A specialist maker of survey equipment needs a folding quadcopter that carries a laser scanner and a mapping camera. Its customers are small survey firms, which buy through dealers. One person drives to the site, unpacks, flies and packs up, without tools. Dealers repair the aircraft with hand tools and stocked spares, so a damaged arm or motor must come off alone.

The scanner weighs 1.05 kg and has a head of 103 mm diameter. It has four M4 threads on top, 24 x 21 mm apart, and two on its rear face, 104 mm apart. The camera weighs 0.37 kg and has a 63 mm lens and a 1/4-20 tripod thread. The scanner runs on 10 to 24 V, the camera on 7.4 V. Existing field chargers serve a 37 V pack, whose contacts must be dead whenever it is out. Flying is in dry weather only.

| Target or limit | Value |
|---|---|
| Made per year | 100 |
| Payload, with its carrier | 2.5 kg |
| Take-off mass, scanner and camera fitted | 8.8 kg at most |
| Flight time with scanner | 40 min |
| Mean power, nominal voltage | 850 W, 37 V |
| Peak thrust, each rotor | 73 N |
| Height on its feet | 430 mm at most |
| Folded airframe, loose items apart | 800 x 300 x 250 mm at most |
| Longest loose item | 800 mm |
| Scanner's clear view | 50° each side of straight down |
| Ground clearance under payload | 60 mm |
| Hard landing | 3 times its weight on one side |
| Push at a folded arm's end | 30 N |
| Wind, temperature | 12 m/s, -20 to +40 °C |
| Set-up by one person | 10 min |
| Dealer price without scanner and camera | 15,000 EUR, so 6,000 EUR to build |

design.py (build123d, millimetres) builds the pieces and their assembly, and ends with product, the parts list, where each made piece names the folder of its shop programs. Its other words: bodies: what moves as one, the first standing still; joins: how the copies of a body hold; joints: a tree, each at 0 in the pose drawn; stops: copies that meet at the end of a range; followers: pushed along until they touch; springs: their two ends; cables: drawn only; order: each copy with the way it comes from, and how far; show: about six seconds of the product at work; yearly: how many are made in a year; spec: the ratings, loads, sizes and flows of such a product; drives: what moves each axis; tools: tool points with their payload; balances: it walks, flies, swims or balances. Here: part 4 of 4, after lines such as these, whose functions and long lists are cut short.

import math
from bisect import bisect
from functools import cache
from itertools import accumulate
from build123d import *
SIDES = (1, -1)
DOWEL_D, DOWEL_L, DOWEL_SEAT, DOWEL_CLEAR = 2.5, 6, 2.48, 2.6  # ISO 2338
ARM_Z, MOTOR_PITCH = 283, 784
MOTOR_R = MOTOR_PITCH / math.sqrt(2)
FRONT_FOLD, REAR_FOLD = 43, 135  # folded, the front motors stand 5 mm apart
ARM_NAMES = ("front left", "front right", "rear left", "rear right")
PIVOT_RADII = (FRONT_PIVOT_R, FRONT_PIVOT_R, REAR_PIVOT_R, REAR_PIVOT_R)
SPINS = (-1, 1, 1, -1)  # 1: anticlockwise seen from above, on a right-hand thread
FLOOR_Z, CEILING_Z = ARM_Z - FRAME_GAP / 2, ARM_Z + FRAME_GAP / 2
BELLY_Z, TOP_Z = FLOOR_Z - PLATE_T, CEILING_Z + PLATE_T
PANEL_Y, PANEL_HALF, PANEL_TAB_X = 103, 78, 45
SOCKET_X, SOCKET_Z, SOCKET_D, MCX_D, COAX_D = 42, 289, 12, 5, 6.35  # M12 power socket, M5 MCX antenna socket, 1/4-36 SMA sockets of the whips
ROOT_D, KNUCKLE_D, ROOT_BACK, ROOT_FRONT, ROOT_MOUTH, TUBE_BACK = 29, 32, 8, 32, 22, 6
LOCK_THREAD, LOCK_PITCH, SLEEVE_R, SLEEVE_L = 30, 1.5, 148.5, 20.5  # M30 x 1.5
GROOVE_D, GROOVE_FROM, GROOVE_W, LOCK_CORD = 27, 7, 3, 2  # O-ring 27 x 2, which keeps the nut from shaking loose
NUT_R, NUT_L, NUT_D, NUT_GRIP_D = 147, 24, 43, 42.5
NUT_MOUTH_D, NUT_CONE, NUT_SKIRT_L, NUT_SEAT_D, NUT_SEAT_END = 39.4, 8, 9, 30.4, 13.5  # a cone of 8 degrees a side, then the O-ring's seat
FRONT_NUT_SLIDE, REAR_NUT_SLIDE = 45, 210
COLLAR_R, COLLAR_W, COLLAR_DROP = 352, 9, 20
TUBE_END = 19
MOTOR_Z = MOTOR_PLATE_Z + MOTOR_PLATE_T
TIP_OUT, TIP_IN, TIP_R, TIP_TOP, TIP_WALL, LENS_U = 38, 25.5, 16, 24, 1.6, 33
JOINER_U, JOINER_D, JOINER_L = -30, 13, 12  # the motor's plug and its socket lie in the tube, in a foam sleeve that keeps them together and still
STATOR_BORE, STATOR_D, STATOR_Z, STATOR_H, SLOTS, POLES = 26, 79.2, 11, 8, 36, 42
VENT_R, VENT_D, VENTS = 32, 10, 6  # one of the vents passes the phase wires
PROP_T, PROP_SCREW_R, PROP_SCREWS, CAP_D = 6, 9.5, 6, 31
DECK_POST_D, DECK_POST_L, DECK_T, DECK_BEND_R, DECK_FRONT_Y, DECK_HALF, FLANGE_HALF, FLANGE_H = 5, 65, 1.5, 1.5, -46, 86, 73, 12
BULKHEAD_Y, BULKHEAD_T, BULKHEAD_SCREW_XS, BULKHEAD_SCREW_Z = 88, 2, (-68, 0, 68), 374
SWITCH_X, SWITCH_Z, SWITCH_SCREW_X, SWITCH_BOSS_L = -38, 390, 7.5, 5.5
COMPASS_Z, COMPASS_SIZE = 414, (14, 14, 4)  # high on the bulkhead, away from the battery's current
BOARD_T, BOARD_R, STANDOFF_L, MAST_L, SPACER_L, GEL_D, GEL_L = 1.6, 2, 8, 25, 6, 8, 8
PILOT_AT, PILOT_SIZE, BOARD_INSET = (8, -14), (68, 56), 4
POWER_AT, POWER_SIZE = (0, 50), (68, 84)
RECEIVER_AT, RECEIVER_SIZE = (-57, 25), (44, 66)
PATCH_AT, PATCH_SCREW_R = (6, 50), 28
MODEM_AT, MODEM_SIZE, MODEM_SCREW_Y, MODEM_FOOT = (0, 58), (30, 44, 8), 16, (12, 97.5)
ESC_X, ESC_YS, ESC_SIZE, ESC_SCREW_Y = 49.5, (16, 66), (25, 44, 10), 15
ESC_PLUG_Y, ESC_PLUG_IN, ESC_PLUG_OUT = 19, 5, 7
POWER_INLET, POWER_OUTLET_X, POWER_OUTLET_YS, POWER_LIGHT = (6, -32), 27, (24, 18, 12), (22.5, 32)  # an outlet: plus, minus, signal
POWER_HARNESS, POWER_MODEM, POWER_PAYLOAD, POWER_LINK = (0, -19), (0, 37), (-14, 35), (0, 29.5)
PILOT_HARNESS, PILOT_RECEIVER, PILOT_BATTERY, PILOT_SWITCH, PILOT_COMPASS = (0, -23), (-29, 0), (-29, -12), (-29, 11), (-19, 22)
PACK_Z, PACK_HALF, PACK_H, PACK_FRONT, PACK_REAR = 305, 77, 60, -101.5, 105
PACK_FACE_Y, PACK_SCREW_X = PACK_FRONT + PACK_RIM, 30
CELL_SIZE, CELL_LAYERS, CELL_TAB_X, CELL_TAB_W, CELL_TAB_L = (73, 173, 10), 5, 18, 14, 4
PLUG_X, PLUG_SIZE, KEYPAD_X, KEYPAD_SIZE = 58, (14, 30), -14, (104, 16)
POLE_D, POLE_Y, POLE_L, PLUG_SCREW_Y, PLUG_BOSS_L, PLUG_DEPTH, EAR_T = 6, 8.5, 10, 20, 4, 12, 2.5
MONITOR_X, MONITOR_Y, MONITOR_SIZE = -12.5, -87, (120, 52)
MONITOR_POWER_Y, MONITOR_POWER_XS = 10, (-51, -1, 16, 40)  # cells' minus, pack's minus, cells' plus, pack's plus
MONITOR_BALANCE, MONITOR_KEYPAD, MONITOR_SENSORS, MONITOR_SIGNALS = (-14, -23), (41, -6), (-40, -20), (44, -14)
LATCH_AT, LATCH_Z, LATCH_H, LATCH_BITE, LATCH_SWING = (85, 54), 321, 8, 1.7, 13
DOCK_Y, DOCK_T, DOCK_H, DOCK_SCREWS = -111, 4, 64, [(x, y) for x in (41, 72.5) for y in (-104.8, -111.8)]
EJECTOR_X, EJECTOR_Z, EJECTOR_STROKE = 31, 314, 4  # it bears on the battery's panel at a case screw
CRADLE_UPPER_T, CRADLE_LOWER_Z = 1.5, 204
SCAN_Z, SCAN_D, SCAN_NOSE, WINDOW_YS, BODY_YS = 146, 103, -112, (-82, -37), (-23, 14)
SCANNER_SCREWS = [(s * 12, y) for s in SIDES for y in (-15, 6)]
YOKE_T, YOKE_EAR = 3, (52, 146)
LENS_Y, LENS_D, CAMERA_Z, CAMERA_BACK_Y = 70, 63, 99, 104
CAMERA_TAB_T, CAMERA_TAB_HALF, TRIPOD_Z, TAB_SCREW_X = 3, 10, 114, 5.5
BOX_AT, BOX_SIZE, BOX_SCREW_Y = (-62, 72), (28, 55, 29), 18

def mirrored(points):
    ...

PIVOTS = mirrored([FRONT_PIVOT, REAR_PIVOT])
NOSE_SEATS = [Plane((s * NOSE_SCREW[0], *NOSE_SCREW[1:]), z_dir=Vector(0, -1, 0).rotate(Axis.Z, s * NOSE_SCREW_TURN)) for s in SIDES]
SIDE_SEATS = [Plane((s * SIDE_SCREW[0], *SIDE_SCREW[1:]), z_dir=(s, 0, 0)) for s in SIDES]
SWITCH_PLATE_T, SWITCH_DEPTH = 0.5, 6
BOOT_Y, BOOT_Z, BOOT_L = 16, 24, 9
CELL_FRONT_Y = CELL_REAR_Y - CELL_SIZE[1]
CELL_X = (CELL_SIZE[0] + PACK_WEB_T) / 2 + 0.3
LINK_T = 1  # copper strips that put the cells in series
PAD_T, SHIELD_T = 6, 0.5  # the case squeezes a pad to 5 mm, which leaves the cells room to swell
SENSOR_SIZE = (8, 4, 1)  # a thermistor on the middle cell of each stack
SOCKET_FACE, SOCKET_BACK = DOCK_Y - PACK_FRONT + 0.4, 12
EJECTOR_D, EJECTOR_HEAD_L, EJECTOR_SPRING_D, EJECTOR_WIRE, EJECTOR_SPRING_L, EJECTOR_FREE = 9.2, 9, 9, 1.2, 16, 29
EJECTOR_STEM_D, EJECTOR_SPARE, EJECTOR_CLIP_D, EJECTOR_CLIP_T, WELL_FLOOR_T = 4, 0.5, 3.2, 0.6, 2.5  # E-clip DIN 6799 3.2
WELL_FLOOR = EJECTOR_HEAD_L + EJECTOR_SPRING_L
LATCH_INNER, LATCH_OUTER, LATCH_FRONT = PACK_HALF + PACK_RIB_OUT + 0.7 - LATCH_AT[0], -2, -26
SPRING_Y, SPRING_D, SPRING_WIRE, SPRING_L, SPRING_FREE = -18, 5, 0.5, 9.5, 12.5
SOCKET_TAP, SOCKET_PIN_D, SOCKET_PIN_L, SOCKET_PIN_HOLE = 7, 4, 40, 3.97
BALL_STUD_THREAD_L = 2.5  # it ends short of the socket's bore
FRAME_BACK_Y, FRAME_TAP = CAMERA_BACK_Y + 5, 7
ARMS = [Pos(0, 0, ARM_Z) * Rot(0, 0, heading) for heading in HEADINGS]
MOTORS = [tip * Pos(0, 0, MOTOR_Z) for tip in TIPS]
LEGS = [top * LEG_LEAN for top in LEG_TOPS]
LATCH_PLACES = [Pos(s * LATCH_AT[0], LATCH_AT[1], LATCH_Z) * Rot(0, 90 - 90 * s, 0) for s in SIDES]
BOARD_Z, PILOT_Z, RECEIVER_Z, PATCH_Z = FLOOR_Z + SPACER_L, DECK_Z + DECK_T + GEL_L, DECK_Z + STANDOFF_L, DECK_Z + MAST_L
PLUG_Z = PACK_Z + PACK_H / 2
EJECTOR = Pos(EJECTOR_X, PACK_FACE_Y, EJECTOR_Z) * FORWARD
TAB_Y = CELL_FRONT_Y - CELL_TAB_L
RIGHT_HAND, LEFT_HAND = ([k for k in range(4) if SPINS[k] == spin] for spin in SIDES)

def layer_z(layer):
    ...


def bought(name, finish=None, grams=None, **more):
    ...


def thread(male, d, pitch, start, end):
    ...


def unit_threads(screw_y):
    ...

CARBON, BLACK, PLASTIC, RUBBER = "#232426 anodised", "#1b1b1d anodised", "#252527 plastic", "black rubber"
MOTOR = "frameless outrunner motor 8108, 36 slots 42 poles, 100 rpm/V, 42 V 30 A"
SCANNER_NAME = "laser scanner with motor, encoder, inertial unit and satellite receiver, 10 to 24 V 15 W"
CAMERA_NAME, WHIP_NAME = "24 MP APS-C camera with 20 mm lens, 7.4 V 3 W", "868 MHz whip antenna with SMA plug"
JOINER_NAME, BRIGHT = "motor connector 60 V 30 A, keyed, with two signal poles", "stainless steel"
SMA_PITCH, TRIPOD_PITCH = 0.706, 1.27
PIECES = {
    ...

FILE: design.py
    **{name: bought("TAPPING 2.2x6.5") for name in ("Monitor screw", "Case screw", "Plug screw", "Tip screw", "Switch screw")},
    **{name: bought(f"ISO2338 {DOWEL_D}x{DOWEL_L}") for name in ("Saddle dowel", "Motor dowel")},
    "Post screw": bought("ISO7380 M3x8", BRIGHT), "Bulkhead screw": bought("ISO7380 M3x6", BRIGHT), "Sill screw": bought("TAPPING 2.2x6.5", BRIGHT),
    "Damper screw": bought("ISO7380 M3x16", BRIGHT), "Clamp screw": bought("ISO4762 M2.5x30", BRIGHT), "Motor screw": bought("ISO7380 M4x10"),
    "Mount screw": bought("ISO7380 M3x5"), "Board nut": bought("ISO4032 M3"), "Grub screw": bought("ISO4026 M3x12"),
    "Socket pin": bought(f"ISO2338 {SOCKET_PIN_D}x{SOCKET_PIN_L}"), "Shaft clip": bought("DIN6799 8"), "Ejector clip": bought("DIN6799 3.2"),
    "Lock ring": bought(f"ORING {GROOVE_D}x{LOCK_CORD}"),
    "Pivot bush": bought("flanged plain bush, steel-backed bronze and PTFE, 6 x 8 x 8, flange 12 x 1", "steel", 1.7, material="steel"),
    "Arm bumper": bought("push-in rubber bumper 10 x 4, for a 4 mm hole", RUBBER, 0.4, material="rubber EPDM"),
    "Socket grommet": bought("rubber grommet 6 x 9 x 2.5", RUBBER, 0.4, material="rubber EPDM"),
    "Drop washer": bought("repair washer 3.2 x 12 x 1", "blackened steel", 0.8, material="steel"),
    "Board spacer": bought("aluminium spacer M3 x 6, tapped through", BLACK, 0.3, material="aluminium", threads=[thread(False, 3, 0.5, 0, SPACER_L)]),
    "Gel mount": bought("silicone gel bobbin 8 x 8 with brass M3 ends, male and female", "#3c6fb5 rubber", 0.9, material="silicone",
                        threads=[thread(False, 3, 0.5, 0, 4.5), thread(True, 3, 0.5, GEL_L, GEL_L + 5)]),
    "Standoff": bought(f"STANDOFF M3x{STANDOFF_L}"), "Antenna standoff": bought(f"STANDOFF M3x{MAST_L}"), "Clinch nut": bought("CLINCH M3"),
    "Bearing outer ring": bought("BEARING 6800"), "Bearing inner ring": bought("BEARING 6800"),
    "Wave washer": bought("wave spring washer 16 x 18.7, free height 1.4", "steel", 0.2, material="spring steel", flexible=True),
    "Shim": bought("shim washer 10 x 12.5 x 0.5", "steel", 0.2, material="steel"),
    "Deck post": bought("aluminium spacer M3 x 65, male and female", BLACK, 3.4, material="aluminium",
                        threads=[thread(True, 3, 0.5, 0, -5), thread(False, 3, 0.5, DECK_POST_L, DECK_POST_L - 8)]),
    "Ball stud": bought(f"ball stud 8 mm, M3 x {BALL_STUD_THREAD_L}", "blackened steel", 3, material="steel", threads=[thread(True, 3, 0.5, 0, -BALL_STUD_THREAD_L)]),
    "Grommet": bought("rubber grommet 12 x 18 x 6 with sealing lip 11.5", RUBBER, 1.5, material="rubber EPDM"),
    "Window grommet": bought("oval rubber grommet 40 x 22 for a 2 mm plate", RUBBER, 1.5, material="rubber EPDM"),
    "Red grommet": bought("silicone grommet 12 x 18 x 6 with sealing lip 11.5", "#e8502a rubber", 1.5, material="silicone"),
    "Ball damper": bought("hollow rubber ball damper 17 mm, firm, 600 g", RUBBER, 2.2, material="silicone"),
    "Leg catch": bought("silicone O-ring 50 x 2.5", "#f2600f rubber", 1, material="silicone"),
    "Rod pin": bought("ball lock pin 3/16 inch, grip 1/2 inch, self-locking, with push button", BRIGHT, 10, material="steel"),
    "Stator": bought(MOTOR, "steel", 62), "Winding": bought(MOTOR, "copper", 45), "Magnet ring": bought(MOTOR, BLACK, 62),
    "Anticlockwise propeller": bought("carbon propeller 28 x 9.2 inch, CCW", "#232426 paint", 80),
    "Clockwise propeller": bought("carbon propeller 28 x 9.2 inch, CW", "#232426 paint", 80),
    "Motor controller": bought("sensorless motor controller ESC 12S 50 V 40 A", "blackened steel", 24, threads=unit_threads(ESC_SCREW_Y)),
    "Controller plug": bought("three-pole motor plug 60 V 30 A, keyed", "yellow plastic", 1.5),
    "Motor plug": bought(JOINER_NAME, "yellow plastic", 2), "Motor socket": bought(JOINER_NAME, "yellow plastic", 2),
    "Plug sleeve": bought("foam rubber tube 12 x 25, 24 long", "dark grey foam", 0.6, material="foam"),
    "Main switch": bought("slide switch 50 V 0.5 A, gold contacts", "black plastic", 1.5),
    "Compass": bought("three-axis compass module 3.3 V with adhesive pad", "black plastic", 1.5),
    "Cell thermistor": bought("NTC thermistor 10k on leads", "yellow plastic", 0.1),
    "Modem": bought("radio modem module 868 MHz 1 W, 5 V", "aluminium", 20, threads=unit_threads(MODEM_SCREW_Y)),
    "Satellite receiver": bought("dual-frequency GNSS receiver module 5 V 1.5 W", "steel", 25),
    "Satellite antenna": bought("active dual-frequency GNSS patch antenna with two outlets", "white plastic", 45),
    "Light": bought("navigation LED module 12 V 0.5 W", "white plastic", 0.5),
    "Whip": bought(WHIP_NAME, "black plastic", 12, threads=[thread(False, COAX_D, SMA_PITCH, 0, 6)]), "Whip ferrule": bought(WHIP_NAME, "chrome", 2),
    "Coax socket": bought("SMA bulkhead socket 50 ohm", "steel", 3, threads=[thread(True, COAX_D, SMA_PITCH, -7, 8)]),
    "Antenna socket": bought("MCX panel socket 50 ohm", "blackened steel", 1.2, threads=[thread(True, MCX_D, 0.5, -7, 0)]),
    "Antenna socket nut": bought("panel nut M5 x 0.5", "steel", 0.4, threads=[thread(False, MCX_D, 0.5, 0, 2.5)]),
    "Power socket": bought("M12 panel socket, 4 poles, 60 V 4 A", "blackened steel", 8, threads=[thread(True, SOCKET_D, 1, -10, 0), thread(True, SOCKET_D, 1, 2, 10)]),
    "Power socket nut": bought("panel nut M12 x 1", "steel", 2, threads=[thread(False, SOCKET_D, 1, 0, 3)]),
    "Power plug": bought("M12 cable plug with boot, 4 poles, 60 V 4 A", "black plastic", 12, threads=[thread(False, SOCKET_D, 1, 0, 8)]),
    "Cell": bought("lithium polymer pouch cell 3.7 V 17 Ah", "aluminium", 270),
    "Battery plug": bought("blind-mate battery connector 60 V 120 A with four signal contacts, pack side", "black plastic", 16),
    "Battery socket": bought("blind-mate battery connector 60 V 120 A with four signal contacts, aircraft side", "black plastic", 19),
    "Keypad": bought("membrane keypad with one key and five LEDs", "dark grey plastic", 3),
    "Scanner body": bought(SCANNER_NAME, "#d81e5b paint", 460,
                           threads=[thread(False, 4, 0.7, (x, CRADLE_LOWER_Z - SCAN_Z, -y), (x, CRADLE_LOWER_Z - SCAN_Z - 8, -y)) for x, y in SCANNER_SCREWS]
                           + [thread(False, 4, 0.7, (x, z - SCAN_Z, -BODY_YS[1]), (x, z - SCAN_Z, 8 - BODY_YS[1])) for x, z in mirrored([YOKE_EAR])]),
    "Scanner head": bought(SCANNER_NAME, "#b9b9b7 paint", 350), "Scanner window": bought(SCANNER_NAME, "#3a35e0 plastic", 40), "Scanner rotor": bought(SCANNER_NAME, "black plastic", 200),
    "Interface box": bought("scanner interface box with USB drive, 10 to 24 V", BLACK, 60, threads=unit_threads(BOX_SCREW_Y)),
    "Camera": bought(CAMERA_NAME, "#3c3c3e plastic", 300,
                     threads=[thread(False, 6.35, TRIPOD_PITCH, (0, FRAME_BACK_Y - LENS_Y, TRIPOD_Z - CAMERA_Z), (0, FRAME_BACK_Y - LENS_Y - 7, TRIPOD_Z - CAMERA_Z))]),
    "Camera lens": bought(CAMERA_NAME, "black plastic", 69),
    "Tripod screw": bought("camera screw 1/4-20 x 8", "stainless steel", 5, material="steel", threads=[thread(True, 6.35, TRIPOD_PITCH, 0, -8)]),
}
for piece_name, piece in PIECES.items():
    if "bought" not in piece:
        piece["folder"] = piece_name.lower().replace(" ", "_")


def of(piece, k=0, count=1):
    """The k-th set of count copies."""
    return [f"{piece}-{k * count + n + 1}" for n in range(count)]


def some(piece, first, last):
    return [f"{piece}-{n}" for n in range(first, last + 1)]


def one(piece, k=0):
    return f"{piece}-{k + 1}"


def tube(k):
    return one("Front tube" if k < 2 else "Rear tube", k % 2)


def handed(k, right, left):
    return one(right, RIGHT_HAND.index(k)) if k in RIGHT_HAND else one(left, LEFT_HAND.index(k))


def shaft(k):
    return handed(k, "Right shaft", "Left shaft")


def hub(k):
    return handed(k, "Right hub", "Left hub")


def propeller(k):
    return handed(k, "Anticlockwise propeller", "Clockwise propeller")


def xyz(vector):
    return [round(v, 4) for v in Vector(vector)]


def way(place, local):
    return xyz(Vector(local).transform(Matrix(place.wrapped.Transformation()), is_direction=True))


def spot(place, local):
    return xyz((place * Pos(*local)).position)


UP, DOWN, FORE, AFT, LEFT, RIGHT = [0, 0, 1], [0, 0, -1], [0, -1, 0], [0, 1, 0], [1, 0, 0], [-1, 0, 0]
OUT = [way(arm, (1, 0, 0)) for arm in ARMS]
ARM_BODIES, NUT_BODIES, ROTOR_BODIES = ([f"{name} {what}" for name in ARM_NAMES] for what in ("arm", "nut", "rotor"))
FOLDS, LOCKS, ROTORS = ([f"{name} {what}" for name in ARM_NAMES] for what in ("fold", "lock", "propeller"))
FOLD_ANGLES = (FRONT_FOLD, FRONT_FOLD, REAR_FOLD, REAR_FOLD)
UNLOCKED = [slide / LOCK_PITCH * 360 for slide in (FRONT_NUT_SLIDE, FRONT_NUT_SLIDE, REAR_NUT_SLIDE, REAR_NUT_SLIDE)]
EYES = some("Long eye", 1, 8) + some("Short eye", 1, 4)
GROMMETS = some("Grommet", 1, 8) + ["Red grommet-1", "Grommet-9", "Red grommet-2", "Grommet-10"]
DECK_INSERTS = of("Standoff", 0, 4) + of("Antenna standoff", 0, 3)

BODIES, JOINS, JOINTS, STOPS = {"frame": []}, [], [], []
for k in range(4):
    per_arm = {"Arm root": 1, "Lock sleeve": 1, "Clamp saddle": 2, "Clamp cap": 2, "Clamp screw": 4, "Damper plate": 1, "Motor damper": 4, "Damper pin": 4, "Damper screw": 4,
               "Motor plate": 1, "Motor screw": 4, "Tip housing": 1, "Lens": 1, "Light": 1, "Motor base": 1, "Stator": 1, "Winding": 1, "Bearing outer ring": 2, "Wave washer": 1,
               "Pivot bush": 2, "Lock ring": 1, "Saddle dowel": 1, "Motor dowel": 1, "Motor plug": 1, "Motor socket": 1, "Plug sleeve": 1, "Tip screw": 1,
               **({"Antenna collar": 1, "Coax socket": 1, "Whip": 1, "Whip ferrule": 1} if k < 2 else {})}
    per_rotor = {"Bell": 1, "Magnet ring": 1, "Grub screw": 1, "Bearing inner ring": 2, "Shim": 1, "Shaft clip": 1, "Propeller cap": 1, "Propeller screw": PROP_SCREWS}
    BODIES[ARM_BODIES[k]] = [tube(k)] + [copy for name, count in per_arm.items() for copy in of(name, k, count)]
    BODIES[NUT_BODIES[k]] = of("Arm nut", k)
    BODIES[ROTOR_BODIES[k]] = [shaft(k), hub(k), propeller(k)] + [copy for name, count in per_rotor.items() for copy in of(name, k, count)]
    JOINS += [[one(name, k), tube(k), "glue"] for name in ("Arm root", "Lock sleeve") + ("Antenna collar",) * (k < 2)]
    JOINS += [[bush, one("Arm root", k), "press"] for bush in of("Pivot bush", k, 2)] + [[one("Lock ring", k), one("Lock sleeve", k), "snap"]]
    JOINS += [[one("Saddle dowel", k), one("Clamp saddle", 2 * k), "press"], [one("Motor dowel", k), one("Motor base", k), "press"]]
    JOINS += [[one("Controller plug", k), one("Motor controller", k), "press"]]
    JOINS += [[one("Plug sleeve", k), copy, "press"] for copy in (one("Motor plug", k), one("Motor socket", k), tube(k))]
    JOINS += [[one("Arm bumper", k), "Bottom plate-1", "snap"], [one("Arm bumper", k + 4), "Top plate-1", "snap"]]
    JOINS += [[one(a, k), one(b, k), "glue"] for a, b in (("Lens", "Tip housing"), ("Light", "Lens"), ("Stator", "Motor base"), ("Magnet ring", "Bell"))]
    JOINS += [[one("Coax socket", k), one("Antenna collar", k), "glue"]] * (k < 2)
    JOINS += [[one("Bearing outer ring", 2 * k), one("Motor base", k), "glue"]]
    JOINS += [[damper, one("Damper plate", k), "snap"] for damper in of("Motor damper", k, 4)]
    # The inner rings are a push fit, which the wave washer loads against shoulder and clip
    JOINS += [[ring, shaft(k), "press"] for ring in of("Bearing inner ring", k, 2)] + [[one("Shaft clip", k), shaft(k), "snap"]]
    first = {LOCKS[k]: UNLOCKED[k], ROTORS[1 - k % 2]: 90, **({LOCKS[k - 2]: UNLOCKED[k - 2], FOLDS[k - 2]: FRONT_FOLD} if k > 1 else {})}
    JOINTS += [{"name": FOLDS[k], "type": "hinge", "on": "frame", "moves": ARM_BODIES[k], "at": [*PIVOTS[k], ARM_Z], "axis": UP if k % 2 else DOWN,
                "range": [0, FOLD_ANGLES[k]], "after": first, "holds_by": [one("Arm nut", k), "Top plate-1"]},
               {"name": LOCKS[k], "type": "screw", "on": ARM_BODIES[k], "moves": NUT_BODIES[k], "at": spot(ARMS[k], (NUT_R + (NUT_SEAT_END + NUT_L) / 2, 0, 0)), "axis": OUT[k],
                "pitch": LOCK_PITCH, "range": [0, UNLOCKED[k]], "comes_out": True, "holds_by": [one("Lock ring", k), one("Arm nut", k)]},
               {"name": ROTORS[k], "type": "hinge", "on": ARM_BODIES[k], "moves": ROTOR_BODIES[k], "at": spot(MOTORS[k], (0, 0, STATOR_Z)), "axis": [0, 0, SPINS[k]]}]
    STOPS += [{"joint": FOLDS[k], "at": 0, "between": [one("Arm root", k), one("Stop post", k)]},
              {"joint": FOLDS[k], "at": FOLD_ANGLES[k], "between": [one("Lock sleeve", k), "Nose brace-1"] if k < 2 else [tube(k), one("Side web", k - 2)]},
              {"joint": LOCKS[k], "at": 0, "between": [one("Arm nut", k), "Top plate-1"]}]
BODIES["scanner rotor"] = ["Scanner rotor-1"]
JOINTS += [{"name": "scan", "type": "hinge", "on": "frame", "moves": "scanner rotor", "at": [0, sum(WINDOW_YS) / 2, SCAN_Z], "axis": FORE}]
per_battery = {"Battery case": 1, "Battery panel": 1, "Cell": 2 * CELL_LAYERS, "Cell link": 2 * CELL_LAYERS - 2, "Cell bridge": 1, "Cell pad": 2, "Cell thermistor": 2,
               "Cell shield": 1, "Monitor board": 1, "Battery plug": 1, "Plug screw": 2, "Keypad": 1, "Monitor screw": 4, "Case screw": 4}
BODIES["battery"] = [copy for name, count in per_battery.items() for copy in of(name, 0, count)]
LATCHES, SPRINGS = ("left latch", "right latch"), []
for k, (name, place) in enumerate(zip(LATCHES, LATCH_PLACES)):
    BODIES[name] = of("Latch", k)
    JOINTS += [{"name": name, "type": "hinge", "on": "frame", "moves": name, "at": xyz(place.position), "axis": way(place, UP), "range": [0, LATCH_SWING]}]
    STOPS += [{"joint": name, "at": at, "between": [one("Latch", k), ("Left guide-1", "Right guide-1")[k]]} for at in (0, LATCH_SWING)]
    SPRINGS += [{"copy": one("Latch spring", k), "from": [name, spot(place, (LATCH_OUTER, SPRING_Y, 0))], "to": ["frame", spot(place, (LATCH_OUTER + SPRING_L, SPRING_Y, 0))]}]
JOINTS += [{"name": "battery change", "type": "slide", "on": "frame", "moves": "battery", "at": [0, 0, PACK_Z], "axis": AFT, "range": [0, 210], "comes_out": True,
            "after": dict.fromkeys(LATCHES, LATCH_SWING), "holds_by": ["Latch-1", "Battery case-1"]}]
STOPS += [{"joint": "battery change", "at": 0, "between": ["Battery case-1", "Battery dock-1"]}]
BODIES["ejector"] = ["Ejector-1", "Ejector clip-1"]
JOINTS += [{"name": "eject", "type": "slide", "on": "frame", "moves": "ejector", "at": spot(EJECTOR, (0, 0, EJECTOR_HEAD_L)), "axis": AFT, "range": [-EJECTOR_SPARE, EJECTOR_STROKE]}]
STOPS += [{"joint": "eject", "at": at, "between": [copy, "Battery dock-1"]} for at, copy in zip((-EJECTOR_SPARE, EJECTOR_STROKE), BODIES["ejector"])]
SPRINGS += [{"copy": "Ejector spring-1", "from": ["ejector", spot(EJECTOR, (0, 0, EJECTOR_HEAD_L))], "to": ["frame", spot(EJECTOR, (0, 0, WELL_FLOOR))]}]
FOLLOWERS = [{"joint": "eject", "between": ["Ejector-1", "Battery panel-1"], "toward": 1}]

JOINS += [[grommet, eye, "snap"] for grommet, eye in zip(GROMMETS, EYES)]
JOINS += [[one("Rod", n // 2 % 2), grommet, "press"] for n, grommet in enumerate(GROMMETS)]
JOINS += [[post, "Deck-1", "press"] for post in DECK_INSERTS + of("Clinch nut", 0, 3)]
JOINS += [[ball, plate, "snap"] for ball in of("Ball damper", 0, 8) for plate in ("Cradle top-1", "Cradle lattice-1")]
JOINS += [[pin, ball, "press"] for pin, ball in zip(of("Drop pin", 0, 4), of("Ball damper", 1, 4))]
JOINS += [["Keypad-1", "Battery panel-1", "glue"], ["Cell shield-1", "Cell bridge-1", "glue"], ["Compass-1", "Bulkhead-1", "glue"],
          ["Window grommet-1", "Top plate-1", "snap"], ["Ejector clip-1", "Ejector-1", "snap"]]
for k in range(2):
    cells, links = of("Cell", k, CELL_LAYERS), of("Cell link", k, CELL_LAYERS - 1)
    JOINS += [[lower, upper, "glue"] for lower, upper in zip(cells, cells[1:])] + [[cells[0], "Battery case-1", "glue"], ["Cell bridge-1", cells[-1], "solder"]]
    JOINS += [[one("Cell pad", k), cells[-1], "glue"], [one("Cell thermistor", k), cells[CELL_LAYERS // 2], "glue"], [one("Socket grommet", k), "Battery socket-1", "snap"]]
    JOINS += [[link, cell, "solder"] for n, link in enumerate(links) for cell in cells[n:n + 2]]
    JOINS += [[one(a, k), one(b, k), "glue"] for a, b in (("Leg plug", "Leg tube"), ("Skid tee", "Leg tube"), ("Skid", "Skid tee"), ("Rod ring", "Rod"), ("Rod handle", "Rod"))]
    JOINS += [[one("Socket pin", k), one("Leg socket", k), "press"], [one("Rod pin", k), one("Rod", k), "snap"]]
    JOINS += [[foot, one("Skid", k), "press"] for foot in of("Skid foot", k, 2)]


# ---- Order of assembly; the M2.5, M3 and M4 screws are set with threadlocker

def fit(copies, side=None, travel=20, **more):
    return {"put": [copies] if isinstance(copies, str) else copies, **({"from": side, "travel": travel} if side else {}), **more}


def group(name, *steps):
    return {"group": name, "steps": list(steps)}


def back(side):
    return [-v for v in side]


def eye_groups(first, last):
    return [group(EYES[n].lower(), fit(EYES[n]), fit(GROMMETS[n], LEFT)) for n in range(first, last)]


def eyes(first, last):
    return ["@" + eye.lower() for eye in EYES[first:last]]


def arm_steps(k):
    name, out = ARM_NAMES[k], OUT[k]
    rings = list(zip(of("Bearing outer ring", k, 2), of("Bearing inner ring", k, 2)))
    return [
        # Each bearing is pushed onto the shaft by its inner ring, with the shaft's top end on the anvil; the outer rings slide into the base
        group(f"{name} bell", fit(shaft(k)), fit(list(rings[1]), DOWN, 30), fit(one("Bell", k), UP, 30), fit(one("Grub screw", k), out, 50)),
        group(f"{name} motor", fit(one("Motor base", k)), fit(one("Wave washer", k), UP),
              fit([one(part, k) for part in ("Stator", "Winding", "Magnet ring")], UP, 30), fit(f"@{name} bell", UP, 40), fit(list(rings[0]), DOWN), fit(one("Shim", k), DOWN),
              fit(one("Shaft clip", k), back(out)), fit(one("Motor dowel", k), DOWN), fit(one("Motor plate", k), DOWN), fit(of("Motor screw", k, 4), DOWN)),
        group(f"{name} mount", fit(one("Damper plate", k)), fit(of("Motor damper", k, 4), UP), fit(of("Damper pin", k, 4), DOWN), fit(f"@{name} motor", UP),
              fit(of("Damper screw", k, 4), DOWN)),
        group(f"{name} lamp", fit(one("Lens", k)), fit(one("Light", k), back(out))),
        group(f"{name} tip", fit(one("Tip housing", k)), fit(f"@{name} lamp", out)),
        group(f"{name} connector", fit(one("Motor socket", k)), fit(one("Motor plug", k), out), fit(one("Plug sleeve", k), out, 30)),
        group(f"{name} saddle", fit(one("Clamp saddle", 2 * k)), fit(one("Saddle dowel", k), UP)),
        group(f"{name} sleeve", fit(one("Lock sleeve", k)), fit(one("Lock ring", k), out)),
        group(ARM_BODIES[k], fit(tube(k)), fit(f"@{name} sleeve", back(out), 150), fit(one("Arm root", k), back(out), 50),
              fit(one("Pivot bush", 2 * k), DOWN), fit(one("Pivot bush", 2 * k + 1), UP)),
        group(f"{name} propeller", fit(hub(k)), fit(propeller(k), UP), fit(one("Propeller cap", k), UP), fit(of("Propeller screw", k, PROP_SCREWS), UP))]


def dress_arm(k):
    name, out = ARM_NAMES[k], OUT[k]
    return [fit(one("Arm nut", k), out, 450), *[fit(one("Antenna collar", k), out, 250), fit(one("Coax socket", k), DOWN)] * (k < 2),
            fit([f"@{name} saddle", one("Clamp saddle", 2 * k + 1)], UP), fit(f"@{name} mount", UP, 30), fit(of("Clamp cap", k, 2), DOWN), fit(of("Clamp screw", k, 4), DOWN, 40),
            # The motor's wires are threaded through the tip housing before their contacts go into the plug
            fit(f"@{name} connector", out, 80), fit(f"@{name} tip", out, 40), fit(one("Tip screw", k), DOWN)]


def leg_steps(k):
    down, flank = way(LEGS[k], (0, 0, 1)), way(LEGS[k], (-1, 0, 0))
    return [group(f"socket {k + 1}", fit(one("Leg socket", k)), fit(one("Socket pin", k), AFT, 45), fit(one("Ball stud", k), flank)),
            group(f"leg {k + 1}", fit(one("Leg tube", k)), fit(one("Leg plug", k), back(down), 30), fit(one("Leg nut", k), down, 200), fit(one("Skid tee", k), down, 30),
                  fit(one("Skid", k), AFT, 250), fit(one("Skid foot", 2 * k), FORE, 30), fit(one("Skid foot", 2 * k + 1), AFT, 30)),
            group(f"rod {k + 1}", fit(one("Rod", k)), fit(one("Rod ring", k), LEFT, 80), fit(one("Rod handle", k), LEFT, 30))]


ORDER = [
    *[step for k in range(4) for step in arm_steps(k)], *[step for k in range(2) for step in leg_steps(k)], *eye_groups(0, 12),
    group("rear panel", fit("Rear panel-1"), fit(["Power socket-1", "Antenna socket-1"], AFT), fit(["Power socket nut-1", "Antenna socket nut-1"], FORE)),
    group("modem", fit("Modem bracket-1"), fit("Modem-1", DOWN), fit(some("Module screw", 9, 10), UP)),
    group("socket", fit("Battery socket-1"), fit(of("Socket grommet", 0, 2), AFT)),
    group("dock", fit("Battery dock-1"), fit("@socket", AFT, 30), fit(of("Socket washer", 0, 2), AFT), fit(of("Socket screw", 0, 2), AFT),
          fit("Ejector spring-1", AFT, 30), fit("Ejector-1", AFT, 40), fit("Ejector clip-1", RIGHT)),
    group("top plate", fit("Top plate-1"), fit("Window grommet-1", UP), fit(of("Arm bumper", 1, 4), DOWN), fit(some("Frame washer", 3, 6), UP),
          fit(["Left guide-1", "Right guide-1", "@dock", *of("Canopy bracket", 0, 2)], UP, 70), fit(of("Fitting screw", 0, 12), DOWN)),
    group("deck", fit("Deck-1"), fit(of("Clinch nut", 0, 3), FORE, 5), fit(DECK_INSERTS, DOWN, 30), fit(of("Upper guide", 0, 2), DOWN), fit(of("Guide screw", 0, 4), UP),
          fit(of("Gel mount", 0, 4), UP), fit(of("Mount screw", 0, 4), DOWN), fit(["Autopilot-1", "Satellite receiver-1"], UP, 30),
          fit(of("Board nut", 1, 4) + of("Board screw", 0, 4), UP), fit("Satellite antenna-1", UP), fit(some("Board screw", 5, 7), UP)),
    group("bulkhead", fit("Bulkhead-1"), fit(["Main switch-1", "Compass-1"], FORE), fit(of("Switch screw", 0, 2), FORE)),
    group("cells", *[fit(one("Cell", n), UP if n else None, 20) for n in range(CELL_LAYERS)], fit("Cell bridge-1", FORE),
          *[fit(one("Cell", 2 * CELL_LAYERS - 1 - n), DOWN) for n in range(CELL_LAYERS)], fit(of("Cell link", 0, 8), FORE),
          fit(of("Cell thermistor", 0, 2), FORE), fit("Cell shield-1", FORE), fit(of("Cell pad", 0, 2), UP)),
    group("battery panel", fit("Battery panel-1"), fit("Keypad-1", FORE), fit(["Battery plug-1", "Monitor board-1"], AFT), fit(of("Plug screw", 0, 2) + of("Monitor screw", 0, 4), AFT)),
    group("battery", fit("Battery case-1"), fit("@cells", FORE, 220), fit("@battery panel", FORE, 30), fit(some("Case screw", 1, 2), UP), fit(some("Case screw", 3, 4), DOWN)),
    group("gear truss", fit("Gear rib-1"), fit(["@socket 1", "@socket 2"], FORE), fit("Gear rib-2", FORE)),
    group("landing gear", fit("Gear plate-1"), fit("@gear truss", DOWN), fit(of("Gear screw", 0, 16), UP),
          fit(eyes(8, 12), DOWN), fit(some("Eye screw", 17, 24), UP), *[fit(f"@leg {k + 1}", way(LEGS[k], (0, 0, 1)), 50) for k in range(2)],
          fit(of("Leg catch", 0, 2), in_place="tied")),
    group("cradle top", fit("Cradle top-1"), fit(eyes(4, 8), UP), fit(some("Eye screw", 9, 16), DOWN)),
    group("camera", fit("Camera frame-1"), fit("Camera yoke-1", FORE), fit(of("Yoke screw", 0, 2), FORE), fit("Camera tab-1", AFT), fit(of("Tab screw", 0, 2), AFT)),
    group("payload", fit("Cradle lattice-1"), fit([one(f"Scanner {part}") for part in ("body", "head", "window", "rotor")], DOWN), fit(some("Scanner screw", 1, 4), UP),
          fit("Interface box-1", DOWN, 10), fit(some("Module screw", 11, 12), UP), fit(of("Ball damper", 0, 8), UP), fit("@cradle top", UP),
          fit(of("Drop pin", 0, 4), UP, 30), fit(of("Drop washer", 0, 4), DOWN, 120), fit(of("Drop screw", 0, 4), DOWN, 120),
          fit("@camera", AFT), fit(some("Scanner screw", 5, 6), AFT), fit(["Camera-1", "Camera lens-1"], UP, 30), fit("Tripod screw-1", AFT)),
    fit("Bottom plate-1"), fit(of("Arm bumper", 0, 4) + of("Board spacer", 0, 4), UP), fit(of("Spacer screw", 0, 4), DOWN), fit(eyes(0, 4), DOWN), fit(some("Eye screw", 1, 8), UP),
    fit(of("Frame post", 0, 2) + of("Stop post", 0, 4), UP), fit(of("Post screw", 0, 2) + of("Stop screw", 0, 4), DOWN),
    fit(["Nose brace-1", "@rear panel", *of("Side web", 0, 2)], UP, 40),
    # The plate lies on the pins' heads in a jig, which also carries the arms' ends
    fit(of("Pivot pin", 0, 4), DOWN, 40), fit(["@" + arm for arm in ARM_BODIES], UP, 50),
    fit("@top plate", UP, 40), fit(of("Post screw", 1, 2) + of("Stop screw", 1, 4), UP), fit(of("Frame washer", 0, 2), UP), fit(of("Pivot screw", 0, 2), UP),
    fit(of("Motor controller", 0, 4), UP, 50), fit(some("Module screw", 1, 8), DOWN), fit(of("Controller plug", 0, 4), UP, 40),
    fit("Power board-1", UP, 40), fit(of("Board nut", 0, 4), UP),
    fit("@modem", UP), fit(of("Bracket screw", 0, 2), UP), fit(of("Deck post", 0, 4), UP),
    *[step for k in range(4) for step in dress_arm(k)],
    fit("@battery", AFT, 220), *[fit(of(name, 0, 2), UP, 60) for name in ("Latch", "Latch spring", "Latch washer", "Latch screw")],
    fit("@deck", UP), fit(of("Deck screw", 0, 4), UP), fit("@bulkhead", AFT, 30), fit(of("Bulkhead screw", 0, 3) + of("Sill screw", 0, 4), AFT),
    fit("Canopy-1", FORE, 280),
    *[fit(screw, xyz(seat.z_dir)) for screw, seat in zip(of("Nose screw", 0, 2) + of("Side screw", 0, 2), NOSE_SEATS + SIDE_SEATS)],
    fit("@landing gear", DOWN, 40), fit("@payload", DOWN, 60), fit(["@rod 1", "@rod 2"], LEFT, 290),
    fit("Rod pin-1", FORE, 30), fit("Rod pin-2", AFT, 30),
    *[fit(f"@{name} propeller", UP) for name in ARM_NAMES], *[fit([one("Whip", k), one("Whip ferrule", k)], DOWN) for k in range(2)],
    fit("Power plug-1", AFT)]


# ---- Electrics
# Pack rail, 37 V (30 to 42), 26 A in flight, 34 A sustained, 112 A with all four drives at their peak: ten cells > 10 mm2 braids > monitor board's two 80 A fuses
#   side by side, four shunts and eight switches > 120 A plug and socket > two 8 AWG leads > power board's planes > four pairs of 16 AWG leads >
#   four 40 A motor controllers > a plug, three 16 AWG phase wires and a connector in the tube's end > each stator (28 A at the peak).
# 12 V, 3 A, from the power board behind a fuse of its own: the payload socket > interface box > scanner and camera; a two-core lead to each arm's light.
# 5 V, 2 A, from the power board behind a fuse of its own: modem, and through the harness the autopilot, which feeds compass, satellite receiver and antenna.
# Main switch, which is also the stop: it closes a loop through two of the socket's signal contacts. That wakes the monitor, which charges the controllers through
#   11 ohm and then switches on; with the loop open the poles are dead, so the battery goes in and out without current. A charger's plug closes the same loop.
# Signals: autopilot > harness > power board > a lead to each motor controller, to the modem, and by the payload socket's other two poles to the interface box,
#   which fires the camera and commands the scanner. The monitor sends cells, current and warnings to the autopilot by the other two signal contacts,
#   and reads a thermistor on each stack. Coaxial leads to both whips, and through the antenna socket to the scanner, which takes the camera's event marks.
# On the power board and on the autopilot each kind of signal lead has a pole count of its own, so that no plug fits a socket with other pins.
# The rear arms' wires lie in a loop for the fold. Sleeves at the hinges, ties, and the small plugs on the signal leads' ends are left off
# No brakes or encoders: the controllers let the propellers run out, and stop without a signal. The battery's key shows the charge once it is out.

def lead(d, finish, *stations, on="frame"):
    """Stations are (point, direction), or (body, point, direction)."""
    return {"d": d, "finish": finish, "through": [[on, *map(xyz, s)] if len(s) == 2 else [s[0], xyz(s[1]), xyz(s[2])] for s in stations]}


def on_power(x, y):
    return POWER_AT[0] + x, POWER_AT[1] + y, BOARD_Z + BOARD_T


def on_pilot(x, y):
    return PILOT_AT[0] + x, PILOT_AT[1] + y, PILOT_Z + BOARD_T


def on_monitor(x, y, height=0.0):
    return MONITOR_X + x, MONITOR_Y - height, PACK_Z + PACK_H / 2 + y

def arm_leads(k):
    s, end, pivot, esc = SIDES[k % 2], -SIDES[k // 2], PIVOT_RADII[k], FLOOR_Z + ESC_SIZE[2]

    def in_frame(point, direction):
        return (s * point[0], *point[1:]), (s * direction[0], *direction[1:])

    def in_arm(r, v, z, direction=(1, 0, 0)):
        return ARM_BODIES[k], spot(ARMS[k], (r, s * v, z)), way(ARMS[k], direction)

    def past_pivot(v, z):
        return in_arm(pivot - ROOT_BACK, v, z), in_arm(pivot + ROOT_BACK, v, z)

    leads, socket, plug = [], MOTOR_R + JOINER_U - JOINER_L, MOTOR_R + JOINER_U + JOINER_L
    for n, colour in enumerate(("red rubber", "yellow rubber", RUBBER)):
        v, z = 2.7 * (n - 1), 2.7 * n - 5.4
        pole = in_frame((ESC_X + 4.5 * (1 - n), ESC_YS[k // 2] + end * ESC_PLUG_Y, esc + ESC_PLUG_OUT), UP)
        start = ([in_frame((36 - 2 * n, 4 - 2.7 * n, ARM_Z + 11), RIGHT), in_frame((12, -7 - n, ARM_Z + z + 3), (-0.2, -1, -0.5))] if k < 2
                 else [in_frame((52 - 3.5 * n, 74, ARM_Z + 9 + 1.5 * n), FORE), in_frame((62, 58 - n, ARM_Z + z + 5), (1, 0, -0.2))])
        leads.append(lead(2.4, colour, pole, *start, *past_pivot(-6.5, z), in_arm(pivot + 120, v, 1), in_arm(socket, v, 1)))
        leads.append(lead(2.4, colour, in_arm(plug, v, 1), in_arm(MOTOR_R + TUBE_END, v, 1), in_arm(MOTOR_R + VENT_R, v, 15, (0, 0, 1)),
                          in_arm(MOTOR_R + VENT_R, v, MOTOR_Z + STATOR_Z - 3.2, (0, 0, 1))))
    start = [in_frame(on_power(POWER_LIGHT[0], end * POWER_LIGHT[1]), UP),
             *([in_frame((19, 8, ARM_Z + 8), (-0.2, -1, 0))] if k < 2 else [in_frame((24, 68, ARM_Z + 8), (0.3, -1, 0)), in_frame((42, 55, ARM_Z + 10), LEFT)])]
    leads.append(lead(2, "white rubber", *start, *past_pivot(6.5, 5), in_arm(pivot + 120, 4, -4), in_arm(socket, 0, -3)))
    leads.append(lead(2, "white rubber", in_arm(plug, 0, -3), in_arm(MOTOR_R + LENS_U - 2, 0, -3)))
    if k < 2:
        leads.append(lead(2, "#b0875a rubber", in_frame((11, MODEM_AT[1] - MODEM_SIZE[1] / 2, TOP_Z - 5), FORE), in_frame((11, 20, ARM_Z + 8), (0, -1, -0.5)), in_frame((8, -1, ARM_Z + 1), FORE), *past_pivot(8, 1),
                          in_arm(COLLAR_R - 40, 0, -4), in_arm(COLLAR_R - 9, 0, -4), in_arm(COLLAR_R, 0, 7 - COLLAR_DROP, (0, 0, -1))))
    for d, colour, offset in zip((2.6, 2.6, 1.6), ("red rubber", RUBBER, "white rubber"), POWER_OUTLET_YS):
        x, y, z = on_power(POWER_OUTLET_X, end * offset)
        leads.append(lead(d, colour, in_frame((x, y, z), UP), in_frame((x + 9, y, esc + 9), LEFT), in_frame((x + 18, y, esc), DOWN)))
    return leads


PILOT_TOP, RECEIVER_TOP, TRUNK_Z = PILOT_Z + BOARD_T, RECEIVER_Z + BOARD_T, CEILING_Z - 3.5
OUTER_TAB_X, PLUG_BACK_Y, BRAID_Y, SHIELD_Y = CELL_X + CELL_TAB_X, PACK_FACE_Y + PLUG_DEPTH, TAB_Y - 5, TAB_Y - LINK_T - SHIELD_T
CELLS_MINUS, PACK_MINUS, CELLS_PLUS, PACK_PLUS = (on_monitor(x, MONITOR_POWER_Y) for x in MONITOR_POWER_XS)
CABLES = [cable for k in range(4) for cable in arm_leads(k)] + [
    *[lead(6.3, colour, ((PLUG_X - PLUG_SIZE[0] / 2, -119.5, PLUG_Z - s * POLE_Y), RIGHT), ((24, -119.5, PLUG_Z - s * POLE_Y), RIGHT), ((s * 3.4, -120, 306), DOWN),
           ((s * 3.4, -100, 286), AFT), ((s * 3.4, -50, 288), (0, 1, 0.1)), ((s * 5, -2, 294.6), AFT), (on_power(s * POWER_INLET[0], POWER_INLET[1]), DOWN))
      for s, colour in zip(SIDES, ("red rubber", RUBBER))],
    lead(4, "grey rubber", (on_power(*POWER_HARNESS), UP), ((-11, 12, TRUNK_Z), FORE), ((-10, -40, TRUNK_Z), FORE), ((-10, -100, 292), FORE), ((-11, -117, 308), UP),
         ((-10, -112, 355), UP), ((-6, -85, 384), AFT), ((PILOT_AT[0], -52, PILOT_TOP + 14), AFT), (on_pilot(*PILOT_HARNESS), DOWN)),
    lead(2.5, "grey rubber", ((PLUG_X, DOCK_Y - SOCKET_BACK, PLUG_Z), FORE), ((PLUG_X, -133, 347), UP), ((50, -112, 374), (-0.4, 1, 0.3)), ((-12, -52, PILOT_TOP + 11), (-0.7, 1, 0)),
         (on_pilot(*PILOT_BATTERY), DOWN)),
    lead(1.5, "red rubber", (on_pilot(*PILOT_SWITCH), UP), ((-27, 12, PILOT_TOP + 10), AFT), ((SWITCH_X, BULKHEAD_Y - SWITCH_BOSS_L - SWITCH_DEPTH, SWITCH_Z), AFT)),
    lead(2, "grey rubber", (on_pilot(*PILOT_COMPASS), UP), ((-24, 22, 398), (-0.5, 1, 0.6)), ((-26, 68, 410), AFT), ((-COMPASS_SIZE[0] / 2, BULKHEAD_Y - 2, COMPASS_Z), LEFT)),
    lead(2, "grey rubber", ((0, MODEM_AT[1] + MODEM_SIZE[1] / 2, TOP_Z - 5), AFT), ((0, 88.5, 288), DOWN), (on_power(*POWER_MODEM), DOWN)),
    lead(2, "grey rubber", (on_pilot(*PILOT_RECEIVER), UP), ((-32, -9, PILOT_TOP + 12), (-1, 0.4, 0)), ((-46, -4, RECEIVER_TOP), DOWN)),
    lead(2, "#b0875a rubber", ((PATCH_AT[0] - 14, PATCH_AT[1], PATCH_Z), DOWN), ((-20, 47, RECEIVER_TOP + 4), RIGHT), ((RECEIVER_AT[0] + 19, 44, RECEIVER_TOP + 3), RIGHT)),
    lead(2, "#b0875a rubber", ((PATCH_AT[0], PATCH_AT[1] - 12, PATCH_Z), DOWN), ((PATCH_AT[0], 26, 380), FORE), ((12, -30, 394), FORE), ((8, -85, 384), FORE), ((9, -110, 355), DOWN),
         ((10, -112, 304), DOWN), ((10, -100, TRUNK_Z - 1), AFT), ((11, -5, TRUNK_Z + 1), AFT), ((22, 30, TRUNK_Z + 1), (0.4, 1, 0)), ((SOCKET_X, 84, TRUNK_Z), AFT),
         ((SOCKET_X, PANEL_Y - 6, SOCKET_Z), AFT)),
    lead(3, RUBBER, (on_power(*POWER_PAYLOAD), UP), ((-26, 81, 287), (-1, -0.3, 0.1)), ((-SOCKET_X, PANEL_Y - 9, SOCKET_Z), AFT)),
    lead(1.5, "grey rubber", (on_power(*POWER_LINK), UP), ((-20, 78, 284), (-1, 0, 0.1)), ((3 - SOCKET_X, PANEL_Y - 9, SOCKET_Z - 2), AFT)),
    lead(2.2, RUBBER, ((-SOCKET_X, 178, SOCKET_Z), AFT), ((-43, 199, 278), DOWN), ((-45, 180, 266), (0, -1, -0.2)), ((-54, 135, 240), (0, -0.25, -1)), ((-60, 131, 205), DOWN),
         ((BOX_AT[0], BOX_AT[1] + BOX_SIZE[1] / 2, 186), FORE)),
    lead(3.5, RUBBER, ((BOX_AT[0] + BOX_SIZE[0] / 2 + BOOT_L, BOX_AT[1] + BOOT_Y, CRADLE_LOWER_Z - BOOT_Z), LEFT), ((-21, 60, 187), FORE), ((-19, BODY_YS[1] + 7, SCAN_Z + 45), FORE)),
    lead(3, RUBBER, ((BOX_AT[0] + BOX_SIZE[0] / 2, 70, 179), LEFT), ((-16, 70, 169), DOWN), ((-58, 52, 140), RIGHT), ((-78, 65, 141), AFT), ((-70, 80, CAMERA_Z + 31), DOWN)),
    lead(1.2, RUBBER, ((6, BODY_YS[1] + 7, SCAN_Z + 45), AFT), ((22, 42, 172), (0.7, 0.4, -0.8)), ((41, 60, 143), DOWN), ((36, 63, CAMERA_Z + 31), DOWN)),
    lead(1.2, RUBBER, ((SOCKET_X, PANEL_Y + 1, SOCKET_Z), AFT), ((SOCKET_X, 111, 282), DOWN), ((40, 110, 262), DOWN), ((16, 111, 226), DOWN), ((12, 111, 207), DOWN),
         ((10, 103, 200), FORE), ((8, BODY_YS[1], 200), FORE)),
    # In the battery: flat braids from the end cells, drawn by their thickness, and the keypad's tail; the balance ribbon taps every link, and is drawn as one lead
    # The braids rise beside the stacks and cross near the bridge, so that under 0.1 uT an ampere is left at the compass; the autopilot takes that off by the reported current
    lead(1.5, RUBBER, ((-OUTER_TAB_X, TAB_Y, layer_z(0)), FORE), ((-OUTER_TAB_X - 2, BRAID_Y, layer_z(1)), UP), ((CELLS_MINUS[0] + 2, BRAID_Y, CELLS_MINUS[2] - 8), UP),
         (CELLS_MINUS, FORE), on="battery"),
    lead(1.5, "red rubber", ((OUTER_TAB_X, TAB_Y, layer_z(0)), FORE), ((OUTER_TAB_X - 4, BRAID_Y, layer_z(1)), (-0.5, 0, 1)), ((32, BRAID_Y, PLUG_Z + 1), (-1, 0, 0.3)),
         ((CELLS_PLUS[0] + 9, BRAID_Y, CELLS_PLUS[2] - 3), (-1, 0, 0.4)), (CELLS_PLUS, FORE), on="battery"),
    lead(1.5, "red rubber", (PACK_PLUS, AFT), ((PACK_PLUS[0] + 9, BRAID_Y, PACK_PLUS[2] - 3), (1, 0, -0.4)), ((PLUG_X - 6, BRAID_Y, PLUG_Z - 3), (1, 0, -0.9)),
         ((PLUG_X, PLUG_BACK_Y, PLUG_Z - POLE_Y), FORE), on="battery"),
    lead(1.5, RUBBER, (PACK_MINUS, AFT), ((PACK_MINUS[0] + 9, BRAID_Y, PLUG_Z + 15), (1, 0, 0.4)), ((PLUG_X - 10, BRAID_Y, PLUG_Z + 13), (1, 0, -0.3)),
         ((PLUG_X, PLUG_BACK_Y, PLUG_Z + POLE_Y), FORE), on="battery"),
    lead(1, "white rubber", ((-CELL_X + CELL_TAB_X + CELL_TAB_W / 2 + 1, TAB_Y - LINK_T / 2, layer_z(2.5)), LEFT), ((0, SHIELD_Y, layer_z(2)), FORE),
         ((-12, BRAID_Y, layer_z(2) - 1), RIGHT), (on_monitor(MONITOR_BALANCE[0], MONITOR_BALANCE[1] + 8, -2.5), DOWN), on="battery"),
    *[lead(1, "yellow rubber", ((s * CELL_X, CELL_FRONT_Y - SENSOR_SIZE[2], layer_z(2)), FORE), ((s * CELL_X, SHIELD_Y + 1, layer_z(2)), FORE),
           ((s * CELL_X - 6, SHIELD_Y - 2.5, layer_z(2) - 2), (-1, 0, -0.4)), (on_monitor(MONITOR_SENSORS[0] + s, MONITOR_SENSORS[1] + 3, -2.5), DOWN), on="battery") for s in SIDES],
    lead(1, "grey rubber", (on_monitor(MONITOR_SIGNALS[0] + 3, MONITOR_SIGNALS[1], -2.5), LEFT), ((PLUG_X - 6, MONITOR_Y + 3, PLUG_Z - 5), (1, 0, 0.8)),
         ((PLUG_X, PLUG_BACK_Y, PLUG_Z), FORE), on="battery"),
    lead(0.5, "white rubber", ((MONITOR_X + MONITOR_KEYPAD[0], PACK_FACE_Y + 1, PLUG_Z - 2), AFT), (on_monitor(*MONITOR_KEYPAD, BOARD_T), AFT), on="battery")]

ROTOR_SPEED, SCAN_SPEED = 3500 * 6, 20 * 360  # degrees a second
product = {
    "name": "Survey quadcopter with lidar",
    "yearly": 100,
    "pieces": PIECES, "bodies": BODIES, "joins": JOINS, "joints": JOINTS, "springs": SPRINGS, "stops": STOPS, "followers": FOLLOWERS,
    "order": ORDER, "cables": CABLES,
    "drives": [{"joint": ROTORS[k], "by": [one("Stator", k), one("Magnet ring", k)], "rated": 1.2, "peak": 2.4, "speed": ROTOR_SPEED} for k in range(4)]
    + [{"joint": "scan", "by": ["Scanner head-1", "Scanner rotor-1"], "rated": 0.02, "peak": 0.05, "speed": SCAN_SPEED}],
    "tools": [{"on": "Cradle lattice-1", "at": [0, 0, CRADLE_LOWER_Z], "payload_kg": 2.5}],
    "balances": True,
    "show": [{"move": {**{rotor: 1800 for rotor in ROTORS}, "scan": 1440}, "seconds": 3, "steady": True},
             {"move": {**{rotor: 1895 for rotor in ROTORS[:2]}, **dict(zip(LOCKS, UNLOCKED))}, "seconds": 1},
             {"move": {fold: FRONT_FOLD for fold in FOLDS[:2]}, "seconds": 1},
             {"move": {fold: 75 for fold in FOLDS[2:]}, "seconds": 1.2}],
    "spec": {"grams": 8800, "size": [None, None, 430], "volts": 37, "watts": 850, "run_hours": 0.67,
             "loads": [{"on": one("Bell", k), "newtons": 73, "way": UP} for k in range(4)]},  # a propeller's thrust at 3,500 rpm
}
